**Hand-over note: hand-turned rotary cam switch, after the visit to a builder of machine control cabinets**

The customer fits one switch to each cabinet door to turn small motors and their auxiliary circuits on and off. He wants 100,000 a year.

**Electrical**
- Four separate circuits, all open at 0 and all closed at 1.
- 20 A continuous, 690 V, and 180 A for one second.
- Creepage to IEC 60947-1, pollution degree 3, because the workshops are dusty.
- Copper wires of 1 to 2.5 mm², arriving from ducts above and below. No finger may reach a live part.

**Fit**
- The door has the standard 22.3 mm hole with a 3.2 mm keyway, 24.1 mm overall. Sheet is 1.5 to 4 mm thick.
- At most 70 mm deep behind the door's front face and 30 mm in front of it. Nothing may reach more than 27 mm from the hole's centre.
- At most 120 g, since doors get slammed.

**Handling**
- The positions are at least 45 degrees apart, so they can be read from across the aisle.
- Turning takes less than 1 N m. A rough hand puts 3 N m on the knob at either end.
- If let go part way, the knob should go on to a position by itself.
- 100,000 operations in its life.
- The front is splashed with coolant, and none may get through the door.
- Electricians want to wire on the bench, and to take the wired part off the door from behind without tools. That should need no more than 15 N of finger force. Once fitted, it must hold a 100 N tug.

**Cost and making**
- Factory cost below 6 euros.
- The maker is a moulder of electrical fittings with a small press shop. He has no unscrewing moulds, and assembles by hand with simple fixtures.

**Design reasoning**

**What the door and the hand ask for**

Three loads size the structure: 3 N m on the knob against its end stops, a 100 N pull on the wired part, and 20 A through every joint. The 70 mm depth governs the layout. The 120 g limit and 690 V both point to plastic housings; zinc ones would weigh about five times as much and need lining.

**Four circuits in 70 mm**

Each circuit gets a copper bridge that parts from two fixed tips at once. With 1.6 mm of lift, the two gaps add up to 3.2 mm. A single break would need all 3.2 mm as lift, and a flexible lead carrying 20 A.

Two circuits share a deck, above and below one cam. Decks repeat every 9.5 mm. One circuit a deck would add two decks, or 19 mm, and take the depth from 62.8 to about 82 mm. Both decks are the same moulding, and so are both cams.

**Contacts that the hand forces open**

At 0 the cam's lobe, 7.7 mm in radius, holds each follower and its bridge outward. Toward 1 a hollow comes round and two springs push the bridge in. Each spring gives 0.83 N/mm × 1.6 mm = 1.3 N a tip. The follower then stands about 0.6 mm clear of the cam, which leaves room for tip wear. Turning back pushes the bridge off, even if the tips have stuck lightly.

Apart from the rivet holes, which the copper shanks fill, the narrowest current sections are the bridge's notch, 4.0 × 1 mm, and the terminal's neck, 5 × 0.8 mm. Both are 4 mm², or 5 A/mm². At 180 A for one second the brass neck heats by about 39 K and the copper by about 10 K, with no heat lost. The tips are bought bimetal rivets with 0.3 mm of silver-nickel, because solid silver tips would eat into the 6 euros.

**Two positions, and stops that take 3 N m**

An eight-notch wheel gives exactly 45 degrees, and any play would miss the target. Six notches give 60. Two opposite sliders carry hard needle rollers into the notches, so their forces balance on the wheel; a single slider would push its bearing sideways with 17 to 27 N.

Four springs work from 8.4 to 13.5 N over 2.4 mm. That stores 4 × 11 N × 2.4 mm = 106 N mm in 30 degrees, a mean of 0.20 N m before friction.

Two lugs on the wheel meet the housing at both ends. If they share the load, 3 N m presses their faces with about 39 MPa, which glass-filled polyamide takes. The shorter lug alone would see about 95 MPa, close to what the conditioned plastic stands, so the tolerances must make both bear. The drive shaft's 6 mm square sees about 70 MPa in torsion. Conditioned glass-filled polyamide shears at about that figure, so the shaft is die-cast zinc.

**Taking the wired part off**

A bayonet on which the whole body twists would have to drag its stiff wires round. Here the body pushes straight on, and only a locking ring turns. Its spring drives three 10 degree wedges into slots in the barrel's lugs and draws the body tight. One lug is wider, and the shaft's squares have a cut corner, so head and body join only when knob and cams agree.

The red lever swings 20 degrees. The spring then gives about 10 N at 13.9 mm from the axis, or about 6 N at the lever's tip.

**Keeping coolant out**

A 1.5 mm gasket sits in a 1.2 mm seat behind the bezel. A greased O-ring of 1.5 mm cord runs in a 1.2 mm gap round the shaft, a squeeze of 20%. The grease must be free of silicone, which would foul the contacts. The body behind the door stays open at its wire entries.

**Wires, fingers and creepage**

Bought M3 screws lift their clamp plates by 2.8 mm. A way of 2.6 mm lies on each side of a screw. Screwdriver openings are 6.2 mm wide, too narrow for a finger.

Decks, cover, cams and number strips are flame-retardant polyamide 6. For 690 V the standard asks 8 to 10 mm of creepage by material group, so the grade for decks, cover and strips must reach CTI 600, where 8 mm is enough. The strips sleeve the long tie screws, and two shrouds on the rear cover close the last seam round them.

**Shapes the moulds can release**

At this volume all housings are injection moulded. Without unscrewing moulds, the barrel's M22 × 1.5 thread forms between four slides, and the nut carries one open turn, 330 degrees, which parts along a stepped line. This also saves a turned metal barrel. The deck's side openings run out to its seam, so the deck needs no slides.

Where parts rub hard they are unlike plastics: acetal sliders and locking ring against glass-filled polyamide, PBT followers against polyamide cams. Terminals and bridges are stamped and tumbled. Springs are coiled; screws, rollers, rivets and O-ring are bought.

**Order of assembly**

1. Rivet the tips, and run screws with their plates into the terminals.
2. Lay the greased wheel, sliders, rollers and springs into the detent housing, with the springs held by a fixture. Close the lid.
3. Add a deck, its cam, four terminals and two contact sets; repeat.
4. Add the rear cover, push the strips in from the sides, then fit yoke and tie screws.
5. Lay locking ring and spring in the cup, and screw it on.
6. Build the head: O-ring, shaft, knob, gasket, thrust ring, nut. Couple the halves.

**Check against the brief**

- *Four circuits, open at 0 and closed at 1:* met, with 1.6 mm between tips at 0, and contact from 49 of the 60 degrees.
- *20 A and 180 A:* sized at 4 mm²; heating to be tested.
- *Creepage:* not shown yet. The estimates pass by as little as 0.1 mm, so the paths must be worked out with moulding tolerances, lengthened where they fall short, and measured on the first mouldings. Estimates are 9.1 mm to the tie screws when wired, 8.1 mm with a terminal screw right out, and 9.2 mm between poles, all above 8. Over the seam of the thin spring hoods only about 3 mm leads to the outside surface. That surface is plastic, and creepage counts between conductive parts. Bare metal in the cabinet must stay outside the switch's 27 mm; the hoods end at 21.5 mm, so 3 mm of seam and 5.5 mm of air, 8.5 mm in all, then lie between.
- *Wires of 1 to 2.5 mm²:* the clamps have room, and their entries face the ducts above and below. On a single wire the terminal may fold from about 0.6 N m, against 0.5 N m for tightening. The tapped collar's wall is only 0.4 mm. Both to be tested; if either fails, the terminal needs thicker brass than 0.8 mm.
- *Finger safety:* the openings are narrow enough; to be confirmed with the test finger.
- *Hole and sheet:* met; the barrel is 22.1 mm, its key 3 mm wide and 23.85 mm overall, and the nut clamps 1 to 6 mm.
- *Size:* met, with 62.8 mm behind, 25.0 mm in front, and 24 mm from the centre at the lever.
- *120 g:* estimated at 90 g; to be weighed.
- *45 degrees:* met with 60, less about 1.2 degrees of wander at each end.
- *Below 1 N m:* estimated peak 0.66 N m greased, 0.9 with a dry detent; to be tested.
- *3 N m:* to be tested. In 1.5 mm sheet the bezel's key would see about 100 MPa alone, so the clamped nut must share the load. The tightening torque for that has to be worked out before release.
- *Going on by itself:* missed at the crest. Friction can balance the knob near 30 degrees, though all contacts are open there. The last degrees to 0 also depend on greased detent and O-ring. Question to the buyer, to be answered before release: may the knob rest near 30 degrees with all four circuits open, or is a spring-driven snap action worth its extra parts, cost and depth? The model doesn't have one: its spring, its catch and their place in the 7.2 mm of depth still free have to be worked out.
- *100,000 operations:* to be tested. The contacts part at the hand's speed, which wears the tips.
- *Coolant:* to be tested.
- *Release without tools, 15 N:* not shown yet. The spring asks about 6 N before friction; what the wedges and the pull off the head add must be worked out, and measured after a 100 N tug.
- *100 N tug:* the wedges see about 8 MPa. The rear cover's lugs have the least reserve; to be tested.
- *6 euros:* not costed. The moulded threads, slide-free decks, repeated parts and bimetal rivets serve it.

design.py (build123d, millimetres) builds the pieces and their assembly, and ends with product, the parts list, where each made piece names the folder of its shop programs. Its other words: bodies: what moves as one, the first standing still; joins: how the copies of a body hold; joints: a tree, each at 0 in the pose drawn; after: joints that move first; holds_by: the pair that keeps a setting, or hand, or load; stops: copies that meet at the end of a range; loops: pins that close a linkage; followers: pushed along until they touch; springs: their two ends; order: each copy with the way it comes from, and how far; show: about six seconds of the product at work; stands: false if it is held, hung or bolted down; mounted: what a wall, door or bench holds; comes_out: pulls right out; yearly: how many are made in a year; spec: the ratings, loads, sizes and flows of such a product; lead: screwed in along its way. Part 1 of 2:

FILE: design.py
"""Rotary cam switch, 20 A: two positions, two decks, single-hole mount with quick release."""
from math import cos, radians, sin, sqrt, tan

from build123d import *


# The round pieces have z along the switch toward the rear and y up; angles run clockwise from the top, seen from the knob.
AXIS_HEIGHT = 23
STEP = 60  # from position 0 to position 1
DRAFT = 0.6
PLAY = 0.15  # a side, between mouldings that run in each other
FIT = 0.08  # in all, on the tapered plugs and lugs that carry the knob's torque

# Stations along the switch, from the first deck's front face
KNOB_AT, PANEL_AT, CUP_AT, RING_AT, HOUSING_AT, LID_AT = -46.7, -37.7, -24.3, -20, -12.7, -1.8

# Knob
SKIRT_R, SKIRT_L, SKIRT_EDGE, KNOB_WALL = 13.7, 5.7, 0.8, 1.6
GRIP_W, GRIP_L, GRIP_DRAFT, GRIP_NOSE, GRIP_RELIEF, GRIP_EDGE = 9.8, 16, 1.7, 4.8, 2.6, 0.9
POINTER_W, POINTER_L, POINTER_AT = 3.2, 9.4, 6
KNOB_HOLE = 6.2
KNOB_SEAT, KNOB_HUB_W, KNOB_HUB_L = 2, 11.2, 8.5

# Bezel: M22 x 1.5 barrel and 3 mm key for the 22.3 mm panel hole of IEC 60947-5-1
BEZEL_R, BEZEL_FACE_R, BEZEL_BACK_R, BEZEL_BORE_R, BEZEL_L, BEZEL_RIM = 19, 17.2, 18.6, 14.6, 8.8, 3.6
BEZEL_WEB, RIM_CORE, BARREL_BORE_R, SLEEVE_R, TAIL_BORE_R = 2.8, 4.5, 8.1, 5.5, 6.7
SEAL_CORD, SEAL_SEAT_R, SEAL_SEAT_L = 1.5, 5.2, 2
THREAD_D, THREAD_PITCH, THREAD_ROOT_R, BARREL_L = 22, 1.5, 10.1, 12.6
THREAD_AT, THREAD_START, THREAD_RUN, ROOT_D, KEY_W, KEY_L, KEY_R = 3.9, 180, 1890, 22.1, 3, 3, 12.9  # start and run in degrees
TAIL_R, TAIL_END, LUG_R, LUG_WIDTHS = 8.3, 23.2, 10, (7.6, 6.6, 6.6)  # the wide lug lets the head in one way only
SLOT_AT, HOOK_AT, HOOK_W, HOOK_SLOPE = 15.1, 17.5, 2.6, tan(radians(10))  # bayonet slots with self-locking wedges
RAMP_W, RAMP_SLOPE, LEAD_IN = 3, tan(radians(30)), 0.6
GASKET_D, GASKET_T, GASKET_SEAT = 31.8, 1.5, 1.2

# Thrust ring and nut
THRUST_R, THRUST_T, THRUST_ANGLE, THRUST_LUGS, THRUST_LUG_W, THRUST_LUG_H = 18.5, 1, 5, 8, 4.4, 2.2
NUT_R, NUT_L, NUT_GRIP, NUT_FLANGE, NUT_ROOT_R, NUT_ANGLE = 16.7, 5.4, 4.6, 1.2, 15.2, 65  # it clamps panels of 1 to 6 mm
NUT_THREAD_AT, NUT_THREAD_RUN = 2.85, 330
NUT_THREAD_START = THREAD_START - NUT_ANGLE + 180 + 360 * (THRUST_T + NUT_THREAD_AT - THREAD_AT) / THREAD_PITCH

# Drive shaft, from its front end
FRONT_SQUARE, JOURNAL_D, COLLAR_AT, COLLAR_D, COLLAR_L = 6, 8, 22.9, 12, 1.5
NECK_R, REAR_SQUARE, REAR_SQUARE_AT, SHAFT_L, SHAFT_BORE, SHAFT_BORE_L = 4.9, 7, 32.5, 38.4, 5, 24.5
KNOB_THREAD, KNOB_TAP_DRILL, KNOB_TAP_L, KNOB_DRILL_L = 3, 2.5, 9, 11
SQUARE_KEY = 1.8

# Coupling cup and locking ring
DRUM_R, DRUM_WALL, CUP_FLOOR, CUP_COLLAR, CUP_COLLAR_R = 19, 1.6, 2, 0.8, 11.2
CUP_L = HOUSING_AT - CUP_AT
SCREW_X, SCREW_RECESS, SCREW_SEAT = 15.3, 5.2, 2.8
SCREW_HOLE, SPIGOT_D, SPIGOT_L, PILOT_D, PILOT_L = 2.5, 4.6, 6.3, 1.8, 8.5
LEVER_W, LEVER_R, LEVER_ANGLE, LEVER_SWING = 10.4, 24, -29, 20
LEVER_RESERVE = 2  # degrees that the slot leaves for the wedges to draw up
RING_FRONT, RING_REAR = RING_AT - CUP_AT - CUP_FLOOR, 2.9
RING_R, RING_SPLIT, LATCH_X, LATCH_Y = 11.8, -1, 4.5, -13.9  # the ring, the waist of its bore, and where the latch spring meets it
ARM_T, ARM_END = 2, LATCH_Y - 1.6  # the ring's arm for that spring

# Detent unit
HOUSING_L, HOUSING_BAND, CHAMBER_AT, STOP_T = LID_AT - HOUSING_AT, 1.8, 4.7, 2.5
CHAMBER_L = HOUSING_L - CHAMBER_AT
WEB_AT = 0.9  # a web in front of the stop lugs keeps the wheel in when the head is off
EAR_W, EAR_X = 9.2, 12.7
STAR_ROOT, STAR_SLOPE, STAR_FLANK, STAR_ROUND, WHEEL_HUB_R, WHEEL_HUB_L = 5.2, 40, 7.5, 0.4, 7.2, 6
STOPS, STOP_ANGLE = ((90, 8.9), (270, 9.5)), 38  # place and reach; the longer lug lets the wheel in one way only
GATE_FLAT = STOPS[1][1] * cos(radians(STOP_ANGLE / 2))  # a flat across the longer lug keeps the gate's vestige off the housing
ROLLER_D, ROLLER_L = 2, 5.8  # needle rollers of DIN 5402-3: their length is h13, so the lid never clamps them
FLANK = Vector(0, STAR_ROOT) + Vector(0, -STAR_FLANK).rotate(Axis.Z, STAR_SLOPE)  # centre of a flank, with its notch at the top
TOOTH = FLANK.rotate(Axis.Z, STEP / 2)  # the same, with its tooth at the top
STAR_TIP = TOOTH.Y + sqrt(STAR_FLANK ** 2 - TOOTH.X ** 2)
STAR_CREST = TOOTH.Y + sqrt((STAR_FLANK - STAR_ROUND) ** 2 - TOOTH.X ** 2) + STAR_ROUND
ROLLER_Y = FLANK.Y + sqrt((STAR_FLANK + ROLLER_D / 2) ** 2 - FLANK.X ** 2)
DETENT_LIFT = STAR_CREST + ROLLER_D / 2 - ROLLER_Y
SLIDER_W, SLIDER_BELLY, SLIDER_BACK, CHEEK_T, CHEEK_END = 19, 0.8, 2.8, 1.4, 4
DETENT_X, DETENT_SEAT, DETENT_POCKET = 3.2, 16.7, 1.5

# Decks
DECKS, DECK_PITCH, DECK_R, DECK_W, DECK_CORNER, RIM, FIN_T = 2, 9.5, 21.5, 36.2, 2.5, 1.5, 2.3
HOOD_W, HOOD_Y, HOOD_WALL, FIN_Y, LEDGE_X, LEDGE_Y = 15.8, 14.4, 0.8, 17.5, 12.1, 15
SIDE_WALL, BAY_Y, RIB_PITCH, RIB_T = 1.2, 13.2, 5.7, 0.7
PORT_D, PORT_Y, PORT_Z, PORT_DIP, PORT_ARC = 6.2, 9.8, 7.2, 0.7, 6.5  # screwdriver openings, for a 5 mm blade
FLOOR, TONGUE_T = RIM + 1.3, 0.7
POLE_Z = (FLOOR + DECK_PITCH + RIM) / 2  # middle plane of screws and contacts; a wire way of 2.6 lies on each side of a screw
STRIP_W, STRIP_L = 5.8, 21.2
STRIP_RELIEF = 0.5  # off a strip's back, so that the gate's vestige clears the decks
CHANNEL_X, CHANNEL_W = SCREW_X - STRIP_W / 2 - PLAY, STRIP_W + 2 * PLAY
PIN_D, PIN_L, PIN_GRID = 1.8, 1.3, (21.4, 6.4, 2, 2)
COVER_AT, COVER_L, YOKE_T, YOKE_FOOT = DECKS * DECK_PITCH, 3.4, 1.6, 0.9
YOKE_SEAT, COVER_LUG_X, STRIP_PLAY = 0.9, 17.4, 0.3  # the tie screws clamp the decks through two lugs of the cover
SHROUD_L, SHROUD_END = 3, 1.9  # the cover's walls round the tie screws: into the last deck, and outward past the screw

# Cams and contacts
HUB_R, HUB_L, PLUG_D, PLUG_W, PLUG_L = 5.2, 1.8, 8, 6, 4.8
CAM_BASE, CAM_LOBE, LOBE_ROUND = 5.4, 7.7, 1.5  # wide open at the detent's crest, closed from 49 degrees
LOBE_FLANK, LOBE_FLANK_AT, LOBE_FLANK_ANGLE = 8, 4.5, 50  # radius and centre of the arched flanks, which lift the followers without jamming
CAM_AT, CAM_W, CAM_ROOM = FLOOR + PLAY, DECK_PITCH - FLOOR - 2 * PLAY, CAM_LOBE + 0.4
FOLLOWER_W, FOLLOWER_L, FOLLOWER_HEAD, LIFT, SPRING_SEAT = 1.6, 10.8, 3, 1.6, 19.4
AIR = 1.5  # round the contact legs, so that no creepage path leads straight across a pole
TERMINAL_X, TERMINAL_Y, TERMINAL_TOP, TERMINAL_FOOT, TERMINAL_END = 8.6, 9.4, 13.6, 4.6, FOLLOWER_W / 2 + AIR
TERMINAL_T, TERMINAL_W, TERMINAL_BEND, SHOULDER_Y, NECK_W = 0.8, 7.8, 0.65, 12, 5
EAR_AT, EAR_L, EAR_SPAN, THREAD_COLLAR = 6.3, 1.2, 6.8, 1
CLAMP_THREAD, CLAMP_PITCH, CLAMP_SCREW_L, CLAMP_NECK_D, CLAMP_NECK_L = 3, 0.5, 6, 2.6, 1.2
PLATE_W, PLATE_L, PLATE_T, PLATE_CRANK, CLAMP_OPEN = 7.6, 7, 1, 0.5, 2.8  # each wire way takes gauge A3 of IEC 60947-1, for 2.5 mm2
BRIDGE_L, BRIDGE_W, BRIDGE_T, BRIDGE_NOTCH = 11.2, 4.8, 1, 0.8
TIP_X, TIP_D, TIP_H, TIP_ROUND, TIP_SHANK, TIP_TAIL_D = 3.9, 3, 0.5, 0.3, 1.4, 2.1
BRIDGE_Y = TERMINAL_TOP + 2 * TIP_H + LIFT
TRACK_X, TRACK_Y = FOLLOWER_HEAD / 2 + PLAY, TERMINAL_TOP + AIR + 0.1

# Springs: wire, outside diameter, active coils, free and fitted length
CONTACT_SPRING = (0.28, 3, 3.75, 5.4, SPRING_SEAT - BRIDGE_Y - BRIDGE_T)
DETENT_SPRING = (0.55, 5, 5, 11.4, DETENT_SEAT - ROLLER_Y - SLIDER_BACK)
LATCH_SPRING = (0.45, 3.6, 10, 14.5, 12)

FROM_BASE = (Align.CENTER, Align.MIN)
ON_FACE = (Align.CENTER, Align.CENTER, Align.MIN)


def level(z):
    return Plane.XY.offset(z)


def rise(length, angle=DRAFT, mode=Mode.ADD):
    """Extrudes the last sketch along z, with draft on every side face."""
    for prism in extrude(amount=length, mode=Mode.PRIVATE).solids():
        front, *sides, rear = prism.faces().sort_by(Axis.Z)
        base = Plane((front if length > 0 else rear).center(), z_dir=(0, 0, length))
        add(prism.draft(sides, base, angle), mode=mode)


def blend(sketch, radius, *corners):
    """Rounds the corners of a sketch that lie at these points."""
    fillet([sketch.vertices().sort_by_distance(corner)[0] for corner in corners], radius)


def polar(r, angle):
    return (-r * sin(radians(angle)), r * cos(radians(angle)))


def wedge(start, end, r=30):
    """The sector between two angles, with its outer corners at radius r."""
    with BuildSketch() as sector:
        Polygon((0, 0), *[polar(r, a) for a in (start, (start + end) / 2, end)], align=None)
    return sector.sketch


def lug_ways(reach, play):
    """The three lugs of the quick release, or with play the ways that they pass through."""
    with BuildSketch() as ways:
        for i, width in enumerate(LUG_WIDTHS):
            Rectangle(width + 2 * play, 2 * reach, rotation=120 * i, align=FROM_BASE)
        Circle(reach, mode=Mode.INTERSECT)
    return ways.sketch


def keyed_square(side, angle=0):
    """A square of the drive shaft. Its cut corner lets knob and body on only when the pointer shows the cams' position."""
    with BuildSketch() as square:
        Rectangle(side, side, rotation=angle)
        keyed, *corners = square.vertices().sort_by_distance(polar(side, angle + 45))
        chamfer(keyed, SQUARE_KEY)
        blend(square, 1, *corners)
    return square.sketch


def cam_plug(play, angle=0):
    """The plug between wheel and cams. Its two flats let a cam on only with its lobes under the followers at 0."""
    with BuildSketch() as plug:
        Circle((PLUG_D + play) / 2)
        Rectangle(PLUG_W + play, 2 * PLUG_D, rotation=angle, mode=Mode.INTERSECT)
    return plug.sketch


def thread_ridge(root, crest, land, z, start, run):
    """The ridge of a moulded 60 degree thread, in lengths of one turn at most; start and run in degrees."""
    foot = root + (0.1 if root > crest else -0.1)
    half = land / 2 + abs(crest - foot) * tan(radians(30))
    lengths = []
    for done in range(0, run, 360):
        with BuildPart() as length:
            with BuildSketch(Plane.XZ):
                Polygon((foot, -half), (crest, -land / 2), (crest, land / 2), (foot, half), align=None)
            sweep(path=Edge.make_helix(THREAD_PITCH, THREAD_PITCH * min(run - done, 360) / 360, root), is_frenet=True)
        lengths.append(Pos(0, 0, z + THREAD_PITCH * done / 360) * Rot(0, 0, 90 + start) * length.part)
    return lengths


def make_knob():
    nose = Plane((0, SKIRT_R, 0), x_dir=(1, 0, 0), z_dir=(0, GRIP_L, GRIP_NOSE - SKIRT_R))
    with BuildPart() as grip:
        with BuildSketch(Plane.XZ):
            with Locations((0, SKIRT_EDGE)):
                Trapezoid(GRIP_W, GRIP_L + SKIRT_EDGE, 90 - GRIP_DRAFT, rotation=180, align=FROM_BASE)
        extrude(amount=AXIS_HEIGHT + 1, both=True)
        split(bisect_by=nose, keep=Keep.BOTTOM)
        split(bisect_by=Plane((0, -AXIS_HEIGHT, -GRIP_RELIEF), z_dir=(0, 1, tan(radians(DRAFT)))))
        fillet([e for e in grip.edges() if e.center().Z < 0], GRIP_EDGE)
        with BuildSketch(level(-GRIP_RELIEF)):  # the tail stands clear of the bezel
            Circle(2 * SKIRT_R)
            Circle(SKIRT_R, mode=Mode.SUBTRACT)
        extrude(amount=SKIRT_L, mode=Mode.SUBTRACT)
    with BuildPart() as root:  # blend between grip and skirt
        with BuildSketch(Plane.XZ):
            Rectangle(GRIP_W + 1.6, 1, align=(Align.CENTER, Align.MAX))
            with GridLocations(GRIP_W + 1.8, 2, 2, 2):
                Circle(1, mode=Mode.SUBTRACT)
        extrude(amount=SKIRT_R, both=True)
        split(bisect_by=nose.offset(-GRIP_EDGE), keep=Keep.BOTTOM)
        Cylinder(SKIRT_R - SKIRT_EDGE - 0.1, 4, mode=Mode.INTERSECT)
    with BuildPart() as hollow:  # three pockets core the grip out
        for z, y, length in ((KNOB_WALL, 8.6, 5.8), (KNOB_WALL, -8.7, 6), (-GRIP_RELIEF, -17.7, 7.6)):
            with BuildSketch(level(z)):
                with Locations((0, y)):
                    RectangleRounded(GRIP_W - 2 * KNOB_WALL, length, 1.2)
            rise(KNOB_WALL - GRIP_L - z, 1.2)
        split(bisect_by=nose.offset(-KNOB_WALL), keep=Keep.BOTTOM)
    with BuildPart() as knob:
        with BuildSketch(Plane.XZ) as skirt:
            Polygon((0, 0), (SKIRT_R - 0.1, 0), (SKIRT_R - 0.1, SKIRT_EDGE), (SKIRT_R - 0.2, SKIRT_L), (0, SKIRT_L), align=None)
            blend(skirt, SKIRT_EDGE - 0.1, (SKIRT_R, 0))
        revolve(axis=Axis.Z)
        add([grip.part, root.part])
        with BuildSketch(level(SKIRT_L)):  # cored from behind
            Circle(SKIRT_R - KNOB_WALL)
        rise(KNOB_WALL - SKIRT_L, 1, mode=Mode.SUBTRACT)
        add(hollow.part, mode=Mode.SUBTRACT)
        with BuildSketch(level(KNOB_WALL)):  # hub with the shaft's socket
            RectangleRounded(KNOB_HUB_W, KNOB_HUB_W, 3)
        rise(KNOB_HUB_L - KNOB_WALL)
        with BuildSketch(level(KNOB_HUB_L)):
            add(keyed_square(FRONT_SQUARE + FIT))
        rise(-KNOB_HUB_L, mode=Mode.SUBTRACT)
        with BuildSketch(Plane.XZ):  # screw hole
            Polygon((0, -GRIP_L), (KNOB_HOLE / 2 + 0.2, -GRIP_L), (KNOB_HOLE / 2, 0.4 - GRIP_L), (KNOB_HOLE / 2 - 0.15, -KNOB_SEAT),
                    (1.7, -KNOB_SEAT), (1.7, 0), (0, 0), align=None)
        revolve(axis=Axis.Z, mode=Mode.SUBTRACT)
        with BuildSketch(nose):  # engraved pointer that the position is read by
            with Locations((0, POINTER_AT)):
                Rectangle(POINTER_W, POINTER_L)
        extrude(amount=0.6, dir=(0, 0, 1), mode=Mode.SUBTRACT)
    return knob.part


def bayonet_lugs():
    # Each lug has a slot whose rear face is a wedge, and a ramp that swings the locking ring aside
    with BuildPart() as lugs:
        with BuildSketch(level(BARREL_L)):
            add(lug_ways(LUG_R, 0))
            Circle(TAIL_R - 1, mode=Mode.SUBTRACT)
        rise(TAIL_END - BARREL_L)
        for i, width in enumerate(LUG_WIDTHS):
            with BuildSketch(Plane.XZ.rotated((0, 0, 120 * i))):
                with Locations((width / 2, 0)):
                    Polygon((-HOOK_W - 1, SLOT_AT), (0, SLOT_AT), (0, HOOK_AT), (-HOOK_W - 1, HOOK_AT - (HOOK_W + 1) * HOOK_SLOPE), align=None)
                    Polygon((0, TAIL_END), (-RAMP_W, TAIL_END), (0, TAIL_END - RAMP_W / RAMP_SLOPE), align=None)
                with Locations((-width / 2, TAIL_END)):
                    Polygon((0, 0), (0, -LEAD_IN / RAMP_SLOPE), (LEAD_IN, 0), align=None)
            extrude(amount=-2 * LUG_R, mode=Mode.SUBTRACT)
        with BuildSketch(Plane.XZ):
            with Locations((LUG_R, TAIL_END)):
                Polygon((0, 0), (-LEAD_IN, 0), (0, -LEAD_IN / RAMP_SLOPE), align=None)
        revolve(axis=Axis.Z, mode=Mode.SUBTRACT)
    return lugs.part


def make_bezel():
    shoulder = KNOB_AT + COLLAR_AT - PANEL_AT
    sleeve = KNOB_AT + KNOB_HUB_L - PANEL_AT + 2 * PLAY
    floor, seat = BARREL_L - 2, GASKET_D / 2 + 0.1
    with BuildPart() as bezel:
        with BuildSketch(Plane.XZ) as section:
            Polygon((0, -BEZEL_L), (BEZEL_FACE_R, -BEZEL_L), (BEZEL_R, -BEZEL_RIM - 0.6), (BEZEL_R, 1 - BEZEL_RIM), (BEZEL_BACK_R, 0),
                    (ROOT_D / 2, 0), (ROOT_D / 2 - 0.03, KEY_L), (THREAD_ROOT_R, KEY_L), (THREAD_ROOT_R, BARREL_L), (TAIL_R, BARREL_L),
                    (TAIL_R - 0.15, TAIL_END - LEAD_IN / RAMP_SLOPE), (TAIL_R - 0.15 - LEAD_IN, TAIL_END), (0, TAIL_END), align=None)
            blend(section, 1.4, (BEZEL_FACE_R, -BEZEL_L))
            blend(section, 2.5, (BEZEL_R, -BEZEL_RIM - 0.6))
        revolve(axis=Axis.Z)
        with BuildSketch(Plane.XZ) as section:  # recess for the knob, and the hollow round the shaft's sleeve
            Polygon((0, -BEZEL_L), (BEZEL_BORE_R, -BEZEL_L), (BEZEL_BORE_R - 0.1, -BEZEL_WEB), (BARREL_BORE_R + 0.2, -BEZEL_WEB),
                    (BARREL_BORE_R, floor), (SLEEVE_R + 0.2, floor), (SLEEVE_R, sleeve), (0, sleeve), align=None)
            blend(section, 0.6, (BEZEL_BORE_R, -BEZEL_WEB), (BARREL_BORE_R, floor), (SLEEVE_R, floor))
        revolve(axis=Axis.Z, mode=Mode.SUBTRACT)
        with BuildSketch(Plane.XZ) as section:  # gasket seat, and the rim cored from behind
            Polygon((KEY_R - 0.05, 0), (KEY_R, -GASKET_SEAT), (seat, -GASKET_SEAT), (seat + 0.1, -RIM_CORE), (seat + 1.2, -RIM_CORE),
                    (seat + 1.3, 0), align=None)
            blend(section, 0.4, (seat, -RIM_CORE), (seat + 1.2, -RIM_CORE))
        revolve(axis=Axis.Z, mode=Mode.SUBTRACT)
        for z, r, end in ((TAIL_END, TAIL_BORE_R, shoulder), (shoulder, SEAL_SEAT_R, shoulder - SEAL_SEAT_L),
                          (shoulder, JOURNAL_D / 2 + 0.12, sleeve)):
            with BuildSketch(level(z)):  # room for the shaft's collar, O-ring seat, bearing
                Circle(r)
            rise(end - z, mode=Mode.SUBTRACT)
        with BuildSketch():  # key for the panel's keyway
            Rectangle(KEY_W, 2 * KEY_R, align=FROM_BASE)
            Circle(KEY_R - 0.1, mode=Mode.INTERSECT)
            Circle(THREAD_ROOT_R + 0.5, mode=Mode.SUBTRACT)
        rise(KEY_L, 1)
        add(bayonet_lugs())
        add(thread_ridge(THREAD_ROOT_R, THREAD_D / 2 - 0.05, 0.25, THREAD_AT, THREAD_START, THREAD_RUN))
    return bezel.part


def make_gasket():
    with BuildPart() as gasket:
        with BuildSketch():
            Circle(GASKET_D / 2)
            Circle(KEY_R, mode=Mode.SUBTRACT)
        extrude(amount=GASKET_T)
    return gasket.part


def make_thrust_ring():
    with BuildPart() as ring:
        with BuildSketch():
            Circle(THRUST_R)
            Circle(ROOT_D / 2 + PLAY, mode=Mode.SUBTRACT)
            Rectangle(KEY_W + 2 * PLAY, KEY_R + PLAY, rotation=-THRUST_ANGLE, align=FROM_BASE, mode=Mode.SUBTRACT)  # clears the key
        extrude(amount=THRUST_T)
        with BuildSketch(level(THRUST_T)):
            with PolarLocations(THRUST_R, THRUST_LUGS):
                Rectangle(6, THRUST_LUG_W)
            Circle(THRUST_R, mode=Mode.INTERSECT)
            Circle(NUT_R + 0.3, mode=Mode.SUBTRACT)
        rise(THRUST_LUG_H, 1)
    return ring.part


def make_nut():
    quarter = [(NUT_R, -22.5), (NUT_R, 22.5), (NUT_R, 24), (NUT_ROOT_R, 28), (NUT_ROOT_R, 40), (NUT_R, 44), (NUT_R, 46),
               (NUT_ROOT_R, 50), (NUT_ROOT_R, 62), (NUT_R, 66)]  # a spanner flat, then two finger notches
    with BuildPart() as nut:
        Cylinder(NUT_R + 0.1, NUT_FLANGE, align=ON_FACE)
        with BuildSketch(level(NUT_FLANGE)):
            Polygon(*[polar(r, a + 90 * i) for i in range(4) for r, a in quarter], align=None)
        rise(NUT_GRIP - NUT_FLANGE, 1)
        with BuildSketch(level(NUT_GRIP)):
            Circle(THREAD_D / 2 + 1.3)
        rise(NUT_L - NUT_GRIP, 1)
        with BuildSketch():  # clears the barrel's key
            Circle(KEY_R + 0.2)
        rise(KEY_L - THRUST_T + 0.1, mode=Mode.SUBTRACT)
        Hole(THREAD_D / 2 + 0.1)
        # One open turn of thread, which leaves the mould without an unscrewing core
        add(thread_ridge(THREAD_D / 2 + 0.1, THREAD_ROOT_R + 0.2, 0.35, NUT_THREAD_AT, NUT_THREAD_START, NUT_THREAD_RUN))
    return nut.part

def shaft_casting():
    with BuildPart() as shaft:
        with BuildSketch(Plane.XZ) as section:
            Polygon((0, KNOB_HUB_L), (JOURNAL_D / 2 - 0.15, KNOB_HUB_L), (JOURNAL_D / 2, COLLAR_AT), (COLLAR_D / 2, COLLAR_AT),
                    (COLLAR_D / 2, COLLAR_AT + COLLAR_L), (NECK_R, COLLAR_AT + COLLAR_L), (NECK_R - 0.2, REAR_SQUARE_AT), (0, REAR_SQUARE_AT), align=None)
            blend(section, 0.35, (JOURNAL_D / 2, COLLAR_AT), (NECK_R, COLLAR_AT + COLLAR_L))
        revolve(axis=Axis.Z)
        with BuildSketch(level(KNOB_HUB_L)):
            add(keyed_square(FRONT_SQUARE))
        rise(-KNOB_HUB_L)
        with BuildSketch(level(REAR_SQUARE_AT)):
            add(keyed_square(REAR_SQUARE))
        rise(SHAFT_L - REAR_SQUARE_AT)
        chamfer(shaft.edges().group_by(Axis.Z)[-1], 0.3)
        with BuildSketch(level(SHAFT_L)):
            Circle(SHAFT_BORE / 2)
        rise(-SHAFT_BORE_L, 1.2, mode=Mode.SUBTRACT)
        with BuildSketch():  # cored lead for the tap drill
            Circle(KNOB_TAP_DRILL / 2 - 0.15)
        rise(6.5, 1.2, mode=Mode.SUBTRACT)
    return shaft.part


def make_drive_shaft():
    with BuildPart() as shaft:
        add(shaft_casting())
        with BuildSketch(Plane.XZ):
            Polygon((0, 0), (KNOB_THREAD / 2, 0), (KNOB_THREAD / 2, KNOB_TAP_L), (KNOB_TAP_DRILL / 2, KNOB_TAP_L),
                    (KNOB_TAP_DRILL / 2, KNOB_DRILL_L), (0, KNOB_DRILL_L + 0.3 * KNOB_TAP_DRILL), align=None)
        revolve(axis=Axis.Z, mode=Mode.SUBTRACT)
    return shaft.part


def lever_slot():
    with BuildSketch() as slot:
        for angle in (LEVER_ANGLE + LEVER_RESERVE, LEVER_ANGLE - LEVER_SWING):
            Rectangle(LEVER_W + 0.2, LEVER_R, rotation=angle, align=FROM_BASE)
        Circle(RING_R - 0.5, mode=Mode.SUBTRACT)
    return slot.sketch


def make_cup():
    inside, bore, seat_x = DRUM_R - DRUM_WALL, TAIL_R + PLAY, LATCH_X - LATCH_SPRING[4]
    with BuildPart() as cup:
        with BuildSketch(Plane.XZ) as section:
            Polygon((bore, 0), (bore + LEAD_IN, -CUP_COLLAR), (CUP_COLLAR_R, -CUP_COLLAR), (CUP_COLLAR_R, 0), (DRUM_R - 0.2, 0), (DRUM_R, CUP_FLOOR),
                    (DRUM_R - 0.15, CUP_L), (inside + 0.1, CUP_L), (inside, CUP_FLOOR), (bore, CUP_FLOOR), align=None)
            blend(section, 0.8, (DRUM_R, 0))
        revolve(axis=Axis.Z)
        with BuildSketch(level(CUP_FLOOR)):  # guide wall for the locking ring
            Circle(RING_R + 1.5)
            with Locations((LATCH_X / 2, LATCH_Y)):
                Rectangle(-2 * seat_x + LATCH_X, 12, mode=Mode.SUBTRACT)
            Circle(RING_R + PLAY, mode=Mode.SUBTRACT)
        extrude(amount=2)
        with BuildSketch(level(CUP_FLOOR)):  # seat of the latch spring
            with Locations((seat_x - 0.7, LATCH_Y + 0.7)):
                Rectangle(1.4, 6)
            with Locations((seat_x + 0.5, LATCH_Y + LATCH_SPRING[1] / 2 + 0.7)):
                Rectangle(3, 1.1)
        rise(4.5)
        with BuildSketch(level(CUP_FLOOR)):
            with GridLocations(2 * SCREW_X, 0, 2, 1):
                Circle(SCREW_X - RING_R - PLAY - 0.05)
        rise(CUP_L - CUP_FLOOR - 2)
        with BuildSketch(level(CUP_L)):
            add(lever_slot())
        rise(CUP_FLOOR - CUP_L, mode=Mode.SUBTRACT)
        with BuildSketch():
            add(lug_ways(LUG_R + PLAY, FIT / 2))
        extrude(amount=CUP_FLOOR, mode=Mode.SUBTRACT)
        for i, width in enumerate(LUG_WIDTHS):  # the ways open out through the collar
            with BuildSketch(Plane.XZ.rotated((0, 0, 120 * i))):
                side = (width + FIT) / 2
                Polygon((side, 0), (-side, 0), (-side - LEAD_IN, -CUP_COLLAR), (side + LEAD_IN, -CUP_COLLAR), align=None)
            extrude(amount=-CUP_COLLAR_R - 1, mode=Mode.SUBTRACT)
        for z, d, depth in ((0, SCREW_RECESS, SCREW_SEAT), (0, SCREW_HOLE, CUP_L - SPIGOT_L), (CUP_L, SPIGOT_D + 0.2, -SPIGOT_L)):
            with BuildSketch(level(z)):  # head recess, screw hole, socket for the housing's spigot
                with GridLocations(2 * SCREW_X, 0, 2, 1):
                    Circle(d / 2)
            rise(depth, mode=Mode.SUBTRACT)
    return cup.part


def ring_teeth():
    # The spring drives three wedges under the lugs' hooks, and they draw the cup against the barrel
    hook = PANEL_AT + HOOK_AT - RING_AT
    with BuildPart() as teeth:
        for i, width in enumerate(LUG_WIDTHS):
            with BuildSketch(Plane.XZ.rotated((0, 0, 120 * i))):
                with Locations((width / 2, 0)):
                    Polygon((LEAD_IN - HOOK_W, -RING_FRONT), (1.5, -RING_FRONT), (1.5, hook + 1.5 * HOOK_SLOPE), (-HOOK_W, hook - HOOK_W * HOOK_SLOPE),
                            (-HOOK_W, LEAD_IN / RAMP_SLOPE - RING_FRONT), align=None)
            extrude(amount=-RING_R)
        Cylinder(RING_R - 0.5, 2 * RING_REAR, mode=Mode.INTERSECT)
        Cylinder(TAIL_R + PLAY, 2 * RING_REAR, mode=Mode.SUBTRACT)
    return teeth.part


def make_locking_ring():
    with BuildPart() as ring:
        for depth, step in ((RING_REAR, 0), (-RING_FRONT, 0.15)):
            with BuildSketch() as outline:
                Rectangle(LEVER_W - step, LEVER_R + 1, rotation=LEVER_ANGLE, align=FROM_BASE)
                Circle(LEVER_R - step, mode=Mode.INTERSECT)
                fillet(outline.vertices().sort_by_distance((0, 0, 0))[-2:], 1)
                Circle(RING_R)
                with Locations((LATCH_X, ARM_END)):  # arm for the latch spring
                    Rectangle(ARM_T, 6.4, align=Align.MIN)
            rise(depth)
        for end in (0, -1):
            fillet([e for e in ring.edges().group_by(Axis.Z)[end] if e.center().Y > RING_R], 0.3)
        with BuildSketch(Plane.YZ.offset(LATCH_X + 0.5)):
            with Locations((LATCH_Y, 0)):
                Circle(1.2)
        extrude(amount=-2)
        for end in (RING_REAR, -RING_FRONT):  # room for the lugs
            with BuildSketch(level(RING_SPLIT)):
                Circle(LUG_R + 0.3)
            rise(end - RING_SPLIT, -DRAFT, mode=Mode.SUBTRACT)
        add(ring_teeth())
        with BuildSketch(level(RING_REAR)):  # lever cored from behind
            with Locations(polar((RING_R + LEVER_R) / 2 - 0.8, LEVER_ANGLE)):
                RectangleRounded(LEVER_W - 3, LEVER_R - RING_R - 2, 1, rotation=LEVER_ANGLE)
        rise(-3.5, 1, mode=Mode.SUBTRACT)
    return ring.part


def ears(play):
    """The two ears of the detent housing, which carry the tie screws through its lid."""
    with BuildSketch() as outline:
        with Locations((EAR_X - play, 0)):
            Rectangle(8, SPIGOT_D + 2 * play, align=(Align.MIN, Align.CENTER))
        with Locations((DRUM_R - DRUM_WALL - 0.5 - play, 0)):
            Rectangle(4, EAR_W + 2 * play, align=(Align.MIN, Align.CENTER))
        mirror(about=Plane.YZ)
    return outline.sketch


def make_detent_housing():
    inside, floor = DRUM_R - DRUM_WALL, CHAMBER_AT - STOP_T
    collar = RING_AT + RING_REAR + 0.2 - HOUSING_AT  # its end keeps the locking ring in the cup
    with BuildPart() as housing:
        with BuildSketch(Plane.XZ) as section:
            Polygon((DRUM_R - 0.05, 0), (DRUM_R, HOUSING_BAND), (DRUM_R - 0.1, HOUSING_L), (inside + 0.1, HOUSING_L), (inside, CHAMBER_AT),
                    (WHEEL_HUB_R + PLAY + 0.04, CHAMBER_AT), (WHEEL_HUB_R + PLAY, WEB_AT), (LUG_R + 0.5, WEB_AT), (LUG_R + 0.6, collar),
                    (RING_R + 0.2, collar), (RING_R + 0.3, floor), (inside - 0.1, floor), (inside, 0), align=None)
            blend(section, 0.3, (LUG_R + 0.5, WEB_AT), (RING_R + 0.3, floor), (inside, floor))
        revolve(axis=Axis.Z)
        with BuildSketch(level(CHAMBER_AT)):  # slider guides, spring seats and screw bosses
            with GridLocations(SLIDER_W + 2 * PLAY + 1.4, 0, 2, 1):
                Rectangle(1.4, 2 * DRUM_R)
            with GridLocations(0, 2 * (DETENT_SEAT - DETENT_POCKET) + 4, 1, 2):
                Rectangle(SLIDER_W + 1, 4)
            with GridLocations(2 * EAR_X + 6, 0, 2, 1):
                Rectangle(6, SPIGOT_D + 0.2)
            with GridLocations(2 * inside + 1, 0, 2, 1):
                Rectangle(2, EAR_W + 0.2)
            Circle(DRUM_R - 0.8, mode=Mode.INTERSECT)
        rise(CHAMBER_L)
        with BuildSketch(level(CHAMBER_AT)):  # a pocket for each spring
            with GridLocations(2 * DETENT_X, 0, 2, 1):
                Rectangle(DETENT_SPRING[1] + 0.2, 2 * DETENT_SEAT)
        rise(CHAMBER_L, -DRAFT, mode=Mode.SUBTRACT)
        with BuildSketch(level(HOUSING_L)):
            add(ears(-0.1))
            Circle(DRUM_R - 0.1, mode=Mode.INTERSECT)
        extrude(amount=-LID_AT)
        with BuildSketch(level(floor)):  # spigots into the cup
            with GridLocations(2 * SCREW_X, 0, 2, 1):
                Circle(SPIGOT_D / 2)
        rise(-SPIGOT_L - floor)
        with BuildSketch(level(floor)):  # keeps the latch spring in its place
            with Locations((-4, LATCH_Y)):
                Rectangle(1.4, 5)
            Circle(RING_R + 0.1, mode=Mode.SUBTRACT)
        rise(RING_AT + LATCH_SPRING[1] / 2 + 0.3 - HOUSING_AT - floor)
        for middle, reach in STOPS:  # the ends of two pockets stop the wheel at 0 and 1
            with BuildSketch(level(CHAMBER_AT)):
                add(wedge(middle - (STEP + STOP_ANGLE) / 2, middle + (STEP + STOP_ANGLE) / 2))
                Circle(reach + PLAY, mode=Mode.INTERSECT)
            extrude(amount=-STOP_T - 0.2, mode=Mode.SUBTRACT)
        for z, depth in ((-SPIGOT_L, PILOT_L), (-HOUSING_AT, -PILOT_L)):
            with BuildSketch(level(z)):  # pilot holes for coupling and tie screws
                with GridLocations(2 * SCREW_X, 0, 2, 1):
                    Circle(PILOT_D / 2 + 0.04)
            rise(depth, mode=Mode.SUBTRACT)
    return housing.part


def make_detent_lid():
    with BuildPart() as lid:
        with BuildSketch():
            Circle(DRUM_R)
            add(ears(0.1), mode=Mode.SUBTRACT)
            Circle(HUB_R + PLAY, mode=Mode.SUBTRACT)
        extrude(amount=-LID_AT)
        with Locations(level(-LID_AT)), GridLocations(*PIN_GRID):
            Cylinder(PIN_D / 2, PIN_L, align=ON_FACE)
    return lid.part


def make_star_wheel():
    """Drawn halfway between 0 and 1, with the stop lugs on the x axis. Its teeth are pointed arches, and are greased."""
    width, end = CHAMBER_L - 0.2, HUB_L - HOUSING_AT - CHAMBER_AT
    corners = [polar(STAR_ROOT if i % 2 else STAR_TIP, i * STEP / 2) for i in range(720 // STEP + 1)]
    with BuildPart() as wheel:
        with BuildSketch() as star:
            with BuildLine():
                for a, b in zip(corners, corners[1:]):
                    RadiusArc(a, b, -STAR_FLANK)
            make_face()
            fillet(star.vertices(), STAR_ROUND)
        rise(width)
        with BuildSketch(level(width)):
            Circle(HUB_R)
        rise(end - width)
        with BuildSketch():
            Circle(WHEEL_HUB_R)
        rise(-WHEEL_HUB_L)
        for middle, reach in STOPS:
            with BuildSketch():
                add(wedge(middle - STOP_ANGLE / 2, middle + STOP_ANGLE / 2))
                Circle(reach, mode=Mode.INTERSECT)
                Rectangle(2 * GATE_FLAT, 2 * reach, mode=Mode.INTERSECT)
            extrude(amount=-STOP_T)
        with BuildSketch(level(-WHEEL_HUB_L)):
            add(keyed_square(REAR_SQUARE + FIT, STEP / 2))
        rise(WHEEL_HUB_L, mode=Mode.SUBTRACT)
        chamfer(wheel.faces().sort_by(Axis.Z)[0].inner_wires()[0].edges(), LEAD_IN)
        with BuildSketch(level(end)):
            add(cam_plug(FIT, STEP / 2))
        rise(-end, mode=Mode.SUBTRACT)
    return wheel.part


def make_slider():
    edge, cheek, nose = SLIDER_W / 2, SLIDER_W / 2 - CHEEK_T, ROLLER_D / 2 + 0.6
    with BuildPart() as slider:
        with BuildSketch() as outline:
            Polygon((0, 0.1), (nose, 0.1), (nose + 1, SLIDER_BELLY), (cheek, SLIDER_BELLY), (cheek, -2.8), (edge, -2.8), (edge, CHEEK_END),
                    (cheek, CHEEK_END), (cheek, SLIDER_BACK), (0, SLIDER_BACK), align=None)
            blend(outline, 0.4, (cheek, SLIDER_BELLY))
            mirror(about=Plane.YZ)
            with Locations((0, -0.05)):
                Circle(ROLLER_D / 2 + 0.05, mode=Mode.SUBTRACT)
        rise(CHAMBER_L / 2 - PLAY)
        mirror(about=Plane.XY)
        with BuildSketch(Plane.XZ.offset(1 - SLIDER_BACK)):  # spring pegs
            with GridLocations(2 * DETENT_X, 0, 2, 1):
                Circle(DETENT_SPRING[1] / 2 - DETENT_SPRING[0] - 0.1)
        extrude(amount=-2.2)
    return slider.part


def deck_outline():
    with BuildSketch() as outline:
        Circle(DECK_R)
        Rectangle(DECK_W, 2 * DECK_R + 1, mode=Mode.INTERSECT)
        fillet(outline.vertices(), DECK_CORNER)
        with GridLocations(2 * CHANNEL_X + 10, 0, 2, 1):
            Rectangle(10, CHANNEL_W, mode=Mode.SUBTRACT)
    return outline.sketch


def hoods():
    """The two spring housings, seen along the switch."""
    with BuildSketch() as outline:
        Rectangle(HOOD_W, 2 * DECK_R + 1)
        Circle(DECK_R, mode=Mode.INTERSECT)
        fillet(outline.vertices().filter_by(lambda v: abs(v.X) > 1), 1.6)
        Rectangle(DECK_W, 2 * HOOD_Y, mode=Mode.SUBTRACT)
    return outline.sketch


def side_walls():
    """Ledges, side walls, strip channels and the bosses of the nesting pins."""
    with BuildSketch() as walls:
        with Locations((LEDGE_X + 5, 0)):
            RectangleRounded(10, 2 * LEDGE_Y, 0.6)
        with BuildSketch(mode=Mode.SUBTRACT) as bay:
            Rectangle(DECK_W - 2 * SIDE_WALL, 2 * BAY_Y)
            chamfer(bay.vertices(), 1.7)
        with Locations((TERMINAL_X + PLATE_CRANK + PLATE_T + CLAMP_OPEN, 0)), GridLocations(0, 2 * PORT_Y - PORT_D - 1.4, 1, 2):
            Rectangle(7, 1, align=(Align.MIN, Align.CENTER))  # sills of the screwdriver openings, which stop the opened clamps
        with Locations((CHANNEL_X - 1.2, 0)):
            Rectangle(7, CHANNEL_W + 2.4, align=(Align.MIN, Align.CENTER))
        mirror(about=Plane.YZ)
        with GridLocations(*PIN_GRID):
            Circle(PIN_D / 2 + 0.75)
        add(deck_outline(), mode=Mode.INTERSECT)
    return walls.sketch


def terminal_seats():
    # Ribs on both faces of a floor. They back each terminal, and stand between its shoulder and its ear
    ear, back, shoulder, top = EAR_AT + EAR_L / 2 + 0.05, TERMINAL_X - TERMINAL_T - 0.05, SHOULDER_Y + 0.05, TERMINAL_TOP - 0.3
    with BuildSketch() as seats:
        Polygon((ear, 5.2), (back, 5.2), (back, shoulder), (TERMINAL_X, shoulder), (TERMINAL_X, top), (ear, top), align=None)
        mirror(about=Plane.YZ)
        mirror(about=Plane.XZ)
    return seats.sketch


def hood_cells(play=0.0):
    """The hollows in the hoods' front, or with play the tongues that enter them; the ribs between keep the bridges in their followers."""
    with BuildSketch() as cells:
        Rectangle(HOOD_W - 2 * (HOOD_WALL + play), 2 * DECK_R)
        Circle(DECK_R - HOOD_WALL - play, mode=Mode.INTERSECT)
        fillet(cells.vertices().filter_by(lambda v: abs(v.X) > 1), 0.9)
        with GridLocations(RIB_PITCH, TRACK_Y + DECK_R, 2, 2):
            Rectangle(RIB_T + 2 * play, DECK_R - TRACK_Y, mode=Mode.SUBTRACT)
    return cells.sketch


def closed_front(floor, thickness):
    """A floor with the rim that closes the deck in front of it and shuts its contacts in."""
    with BuildPart() as plate:
        with BuildSketch(level(RIM)):
            add(floor)
        extrude(amount=thickness)
        with BuildSketch(level(RIM)):
            add(hoods())
            add(hood_cells(), mode=Mode.SUBTRACT)
            add([side_walls(), terminal_seats()])
            Circle(HUB_R + 1.5)  # cam bearing, and ribs that the followers slide on
            Rectangle(1.2, 2 * FIN_Y)
        rise(-RIM)
        with GridLocations(*PIN_GRID):
            Cylinder(PIN_D / 2 + 0.1, RIM, align=ON_FACE, mode=Mode.SUBTRACT)
        with BuildSketch(Plane.YZ.offset(LEDGE_X)):  # shallow arcs that complete the screwdriver openings
            with Locations((PORT_Y, PORT_DIP - PORT_ARC), (-PORT_Y, PORT_DIP - PORT_ARC)):
                Circle(PORT_ARC)
        arcs = extrude(amount=7, mode=Mode.SUBTRACT)
        mirror(arcs, about=Plane.YZ, mode=Mode.SUBTRACT)
    return plate.part


def make_deck():
    wall, mouth, height = HOOD_W / 2 - HOOD_WALL, BAY_Y + 0.4, DECK_PITCH - FLOOR
    tongue = wall - 0.1 - TONGUE_T
    with BuildSketch() as floor:
        Circle(DECK_R)
        Rectangle(2 * DECK_R + 1, 2 * FIN_Y, mode=Mode.INTERSECT)
        fillet(floor.vertices().filter_by(lambda v: abs(v.Y) > 1), 4)
        add(deck_outline(), mode=Mode.INTERSECT)
        add(hoods())
    with BuildSketch() as room:  # for bridge, springs and follower
        half = [(wall, HOOD_Y - 0.4), (wall, FIN_Y - 0.5), (tongue, FIN_Y - 0.1), (tongue, SPRING_SEAT - 0.9), (tongue - 0.9, SPRING_SEAT)]
        Polygon(*half, *[(-x, y) for x, y in reversed(half)], align=None)
        mirror(about=Plane.XZ)
    with BuildSketch() as guides:
        with Locations((TERMINAL_X - TERMINAL_T / 2, TERMINAL_Y - PLATE_L / 2 - 0.2)):  # slot for a terminal's foot
            Rectangle(3, 2.2, align=(Align.CENTER, Align.MAX))
        with Locations((TERMINAL_X - TERMINAL_T / 2, TERMINAL_FOOT - 0.1)):
            Rectangle(TERMINAL_T + 0.1, 3, align=FROM_BASE, mode=Mode.SUBTRACT)
        Circle(CAM_ROOM, mode=Mode.SUBTRACT)
        with Locations((FOLLOWER_W / 2 + PLAY, CAM_ROOM)):  # inner guide of a follower
            Rectangle(1, TERMINAL_TOP - TERMINAL_T - TIP_H - AIR - CAM_ROOM, align=Align.MIN)
        mirror(about=Plane.YZ)
        mirror(about=Plane.XZ)
    with BuildPart() as deck:
        add(closed_front(floor.sketch, FLOOR - RIM))
        with BuildSketch(level(FLOOR)):  # fins between the wire entries
            add(floor.sketch)
            Rectangle(DECK_W, 2 * mouth, mode=Mode.SUBTRACT)
            Rectangle(HOOD_W - HOOD_WALL, 2 * DECK_R + 1, mode=Mode.SUBTRACT)
        rise(RIM + FIN_T - FLOOR)
        with BuildSketch(Plane.YZ):  # their rear faces slope into the wire ways
            Polygon((mouth + 0.2, FLOOR), (FIN_Y - 0.3, RIM + FIN_T), (0, RIM + FIN_T), (0, FLOOR), align=None)
            mirror(about=Plane.YZ)
        extrude(amount=LEDGE_X + 0.7, both=True, mode=Mode.SUBTRACT)
        with BuildSketch(level(FLOOR)):
            add([side_walls(), hoods(), guides.sketch])
        rise(height)
        with BuildSketch(level(DECK_PITCH)):  # tongues that cover the seam to the next deck
            add(hood_cells(0.1))
            Rectangle(DECK_W, 2 * FIN_Y, mode=Mode.SUBTRACT)
        extrude(amount=RIM - 0.1)
        with BuildSketch(level(FLOOR)):
            add(room.sketch)
        rise(height + RIM, -DRAFT, mode=Mode.SUBTRACT)
        with BuildSketch(level(FLOOR)):  # terminal seats, and outer guides that the followers never leave
            add(terminal_seats())
            with GridLocations(2 * TRACK_X + 0.8, TRACK_Y + SPRING_SEAT + 0.2, 2, 2):
                Rectangle(0.8, SPRING_SEAT + 0.2 - TRACK_Y)
        extrude(amount=RIM)
        with BuildSketch(level(FLOOR)):  # a cradle for each contact spring
            with GridLocations(2 * TRACK_X + 5.2, 2 * SPRING_SEAT - 0.4, 2, 2):
                Rectangle(5, 1)
        rise(POLE_Z - FLOOR)
        with BuildSketch(Plane.XZ):
            with Locations((TIP_X, POLE_Z), (-TIP_X, POLE_Z)):
                Circle(CONTACT_SPRING[1] / 2 + 0.1)
        extrude(amount=SPRING_SEAT, both=True, mode=Mode.SUBTRACT)
        with Locations(level(DECK_PITCH)), GridLocations(*PIN_GRID):
            Cylinder(PIN_D / 2, PIN_L, align=ON_FACE)
        with BuildSketch(Plane.YZ.offset(LEDGE_X)):  # screwdriver openings, open to the seam
            with Locations((PORT_Y, PORT_Z + RIM), (-PORT_Y, PORT_Z + RIM)):
                SlotCenterToCenter(2 * RIM, PORT_D, rotation=90)
        ports = extrude(amount=7, mode=Mode.SUBTRACT)
        mirror(ports, about=Plane.YZ, mode=Mode.SUBTRACT)
        Cylinder(HUB_R + PLAY, FLOOR, align=ON_FACE, mode=Mode.SUBTRACT)
    return deck.part

def shroud(outside, play=0.0):
    """A wall on three sides of a tie screw, or with play its room in the strip."""
    end, inside = SHROUD_END + play, STRIP_W / 2 - TONGUE_T - play
    with BuildSketch() as wall:
        with Locations((end, 0)):
            Rectangle(end + outside, 2 * outside, align=(Align.MAX, Align.CENTER))
            Rectangle(end + inside, 2 * inside, align=(Align.MAX, Align.CENTER), mode=Mode.SUBTRACT)
    return wall.sketch


def make_rear_cover():
    with BuildSketch() as plate:
        add(deck_outline())
        Rectangle(2 * COVER_LUG_X, CHANNEL_W)
    with BuildPart() as cover:
        add(closed_front(plate.sketch, COVER_L - RIM))
        chamfer(cover.edges().group_by(Axis.Z)[-1].filter_by(GeomType.CIRCLE), 0.4)
        with BuildSketch(Plane.YZ):  # ramps on both sides of the yoke
            Polygon((CHANNEL_W / 2, COVER_L - 0.5), (8.2, COVER_L - 0.5), (CHANNEL_W / 2 + 0.7, COVER_L + 0.8), (CHANNEL_W / 2, COVER_L + 0.8), align=None)
            mirror(about=Plane.YZ)
        extrude(amount=DECK_W / 2, both=True)
        for outside, length in ((CHANNEL_W / 2 + PLAY, RIM), (STRIP_W / 2, RIM + SHROUD_L)):
            with BuildSketch(level(RIM)):  # shrouds cover the last seam, for creepage from the terminals to the tie screws
                with PolarLocations(SCREW_X, 2):
                    add(shroud(outside))
            rise(-length)
        Cylinder(HUB_R + PLAY, HUB_L + 2 * PLAY, align=ON_FACE, mode=Mode.SUBTRACT)
        with GridLocations(2 * SCREW_X, 0, 2, 1):
            Hole(SCREW_HOLE / 2)
        with Locations(level(RIM)), GridLocations(21.2, 32.4, 2, 2):  # ejector marks
            Cylinder(1.4, 0.15, align=ON_FACE, mode=Mode.SUBTRACT)
    return cover.part


def make_cam():
    rear, hub = DECK_PITCH + HUB_L, HUB_L + 2 * PLAY
    with BuildPart() as cam:
        with BuildSketch(level(CAM_AT)) as lobes:  # the lobes hold both contacts open at 0
            Circle(CAM_LOBE)
            for angle in (LOBE_FLANK_ANGLE, -LOBE_FLANK_ANGLE):
                with Locations(polar(LOBE_FLANK_AT, angle)):
                    Circle(LOBE_FLANK, mode=Mode.INTERSECT)
            mirror(about=Plane.XZ)
            Circle(CAM_BASE)
            fillet(lobes.vertices().filter_by(lambda v: abs(v.Y) > 1), LOBE_ROUND)
        rise(CAM_W)
        with BuildSketch(level(CAM_AT + CAM_W)):  # the lobes are cored from behind
            with GridLocations(0, 2 * HUB_R + 1.3, 1, 2):
                SlotOverall(4.4, 1.1)
        rise(1.4 - CAM_W, mode=Mode.SUBTRACT)
        for z, end in ((CAM_AT, hub), (CAM_AT + CAM_W, rear)):
            with BuildSketch(level(z)):
                Circle(HUB_R)
            rise(end - z)
        with BuildSketch(level(hub)):  # plug into the hub in front, socket for the next cam
            add(cam_plug(0))
        rise(-PLUG_L)
        with BuildSketch(level(rear)):
            add(cam_plug(FIT))
        rise(CAM_AT + 0.5 - rear, mode=Mode.SUBTRACT)
        with BuildSketch(level(CAM_AT + 0.5)):
            Circle(1.8)
        rise(HUB_L - PLUG_L - CAM_AT - 0.5, mode=Mode.SUBTRACT)
    return cam.part


def make_follower():
    """x lies along the switch, from the cam's front face; the nose is at y = 0."""
    slot_y, web = BRIDGE_Y - CAM_LOBE, POLE_Z - BRIDGE_W / 2 + BRIDGE_NOTCH - 0.1 - CAM_AT
    with BuildPart() as follower:
        with BuildSketch(Plane.YZ):
            with Locations((FOLLOWER_W / 2, 0)):
                Circle(FOLLOWER_W / 2)
                Rectangle(FOLLOWER_L - FOLLOWER_W / 2, FOLLOWER_W, align=(Align.MIN, Align.CENTER))
            with Locations((FOLLOWER_L, 0)):
                Rectangle(FOLLOWER_L - slot_y + 0.8, FOLLOWER_HEAD, align=(Align.MAX, Align.CENTER))
        extrude(amount=CAM_W)
        with Locations((web, slot_y, 0)):  # slot in which the bridge can rock until both its tips bear
            Box(CAM_W, BRIDGE_T + 0.15, FOLLOWER_HEAD, align=(Align.MIN, Align.MIN, Align.CENTER), mode=Mode.SUBTRACT)
    return follower.part


def bridge_outline():
    """x, y and corner radius; the notch straddles the follower's web."""
    end, side = BRIDGE_L / 2, BRIDGE_W / 2
    half = [(end, -side, 0.8), (end, side, 0.8), (TRACK_X, side, 0.35), (TRACK_X, side - BRIDGE_NOTCH, 0.35)]
    return half + [(-x, y, r) for x, y, r in reversed(half)]


def make_bridge():
    with BuildPart() as bridge:
        with BuildSketch() as blank:
            Polygon(*[corner[:2] for corner in bridge_outline()], align=None)
            for x, y, r in bridge_outline():
                blend(blank, r, (x, y))
            with GridLocations(2 * TIP_X, 0, 2, 1):
                Circle(TIP_SHANK / 2, mode=Mode.SUBTRACT)
        extrude(amount=BRIDGE_T)
    return bridge.part


def make_terminal():
    top, leg = TERMINAL_TOP - TERMINAL_Y, TERMINAL_X - TERMINAL_END
    foot, t = TERMINAL_FOOT - TERMINAL_Y, TERMINAL_T
    with BuildPart() as terminal:
        with BuildSketch(Plane.YZ) as section:
            Polygon((foot, 0), (top, 0), (top, leg), (top - t, leg), (top - t, t), (foot, t), align=None)
            blend(section, TERMINAL_BEND + t, (top, 0))
            blend(section, TERMINAL_BEND, (top - t, t))
        extrude(amount=TERMINAL_W / 2, both=True)
        with BuildSketch(Plane.XZ.offset(TERMINAL_Y - SHOULDER_Y)):  # the leg is narrow, but for two ears that hook into the deck
            with GridLocations(NECK_W + 2, 0, 2, 1):
                Rectangle(2, leg, align=FROM_BASE)
            with Locations((0, TERMINAL_X - EAR_AT)):
                Rectangle(EAR_SPAN, EAR_L, mode=Mode.SUBTRACT)
        extrude(amount=SHOULDER_Y - TERMINAL_TOP, mode=Mode.SUBTRACT)
        Cylinder((CLAMP_THREAD + t) / 2, t + THREAD_COLLAR, align=ON_FACE)  # extruded and tapped
        Hole(CLAMP_THREAD / 2)
        with Locations((0, top, TERMINAL_X - TIP_X)):
            Cylinder(TIP_SHANK / 2, 3 * t, rotation=(90, 0, 0), mode=Mode.SUBTRACT)
    return terminal.part


def make_clamp_plate():
    """Its wings are cranked down and push the wire toward the screw."""
    with BuildPart() as plate:
        with BuildSketch(Plane.XZ):
            Polygon((0, PLATE_CRANK), (2.2, PLATE_CRANK), (PLATE_W / 2, 0), (PLATE_W / 2, PLATE_T), (2.4, PLATE_CRANK + PLATE_T),
                    (0, PLATE_CRANK + PLATE_T), align=None)
            mirror(about=Plane.YZ)
        extrude(amount=PLATE_L / 2, both=True)
        fillet(plate.edges().filter_by(Axis.Z), 1)
        Hole(CLAMP_NECK_D / 2 + 0.05)
    return plate.part


def make_terminal_screw():
    """Its plate is captive on a neck between head and thread, and so lifts with it."""
    with BuildPart() as screw:
        add(make_screw(CLAMP_THREAD, CLAMP_SCREW_L, 5.5, 2))
        with BuildSketch():
            Circle(CLAMP_THREAD)
            Circle(CLAMP_NECK_D / 2, mode=Mode.SUBTRACT)
        extrude(amount=-CLAMP_NECK_L, mode=Mode.SUBTRACT)
    return screw.part


def make_tip(grip):
    """Bimetal contact rivet as set: 0.3 of silver-nickel on copper."""
    with BuildPart() as tip:
        with BuildSketch(Plane.XZ) as section:
            Polygon((0, -TIP_H), (TIP_D / 2, -TIP_H), (TIP_D / 2, 0), (TIP_SHANK / 2, 0), (TIP_SHANK / 2, grip),
                    (TIP_TAIL_D / 2, grip), (TIP_TAIL_D / 2, grip + TIP_H), (0, grip + TIP_H), align=None)
            blend(section, TIP_ROUND, (TIP_D / 2, -TIP_H))
        revolve(axis=Axis.Z)
    return tip.part


def make_strip():
    """Drawn about the middle of its tie screw's hole; its outer face lies toward +x."""
    neck = STRIP_L - COVER_AT + SHROUD_L + STRIP_PLAY
    with BuildPart() as strip:
        with BuildSketch():
            with Locations((STRIP_RELIEF / 2, 0)):
                RectangleRounded(STRIP_W - STRIP_RELIEF, STRIP_W, 0.4)
        rise(STRIP_L / 2)
        with BuildSketch(level(STRIP_L / 2)):  # it sleeves the tie screw
            Circle(SCREW_HOLE / 2 + 0.1)
        rise(-STRIP_L / 2, mode=Mode.SUBTRACT)
        mirror(about=Plane.XY)
        with Locations((COVER_LUG_X + 0.1 - SCREW_X, 0, COVER_AT + RIM - STRIP_PLAY - STRIP_L / 2)):  # clears the cover's lug
            Box(STRIP_W, STRIP_W, RIM, align=(Align.MAX, Align.CENTER, Align.MIN), mode=Mode.SUBTRACT)
        with BuildSketch(level(STRIP_L / 2 - neck)):  # its neck goes on inside the cover's shroud
            add(shroud(CHANNEL_W / 2, PLAY))
        rise(neck, -DRAFT, mode=Mode.SUBTRACT)
    return strip.part


def make_yoke():
    width = CHANNEL_W - 0.1
    with BuildPart() as yoke:
        with BuildSketch():
            Rectangle(2 * SCREW_X + width, width)
        extrude(amount=YOKE_T)
        fillet(yoke.edges().group_by(Axis.Z)[-1].filter_by(Axis.Y), 0.5)
        with BuildSketch():  # feet round the cover's lugs
            Rectangle(2 * SCREW_X + width, width)
            Rectangle(2 * (COVER_LUG_X + PLAY), width, mode=Mode.SUBTRACT)
        extrude(amount=-YOKE_FOOT)
        with Locations(level(YOKE_T)), GridLocations(2 * SCREW_X, 0, 2, 1):
            CounterBoreHole(SCREW_HOLE / 2, 2.2, YOKE_T - YOKE_SEAT)  # for the tie screws
    return yoke.part


def make_spring(wire, outer, coils, free, fitted):
    with BuildPart() as spring:
        Cylinder(outer / 2, fitted, align=ON_FACE)
        Hole(outer / 2 - wire)
    return spring.part


def make_screw(d, length, head_d, head_h, point=0.0):
    """Pan head with a cross recess; the shank points to -z."""
    with BuildPart() as screw:
        with BuildSketch(Plane.XZ) as section:
            Polygon((0, -length), (0.2 if point else 0.4 * d, -length), (d / 2, (point or 0.1 * d) - length), (d / 2, 0),
                    (head_d / 2, 0), (head_d / 2, head_h), (0, head_h), align=None)
            blend(section, head_h / 2, (head_d / 2, head_h))
        revolve(axis=Axis.Z)
        with BuildSketch(level(head_h)):
            for angle in (0, 90):
                Rectangle(0.55 * head_d, 0.16 * head_d, rotation=angle)
        extrude(amount=-0.6 * head_h, mode=Mode.SUBTRACT)
    return screw.part
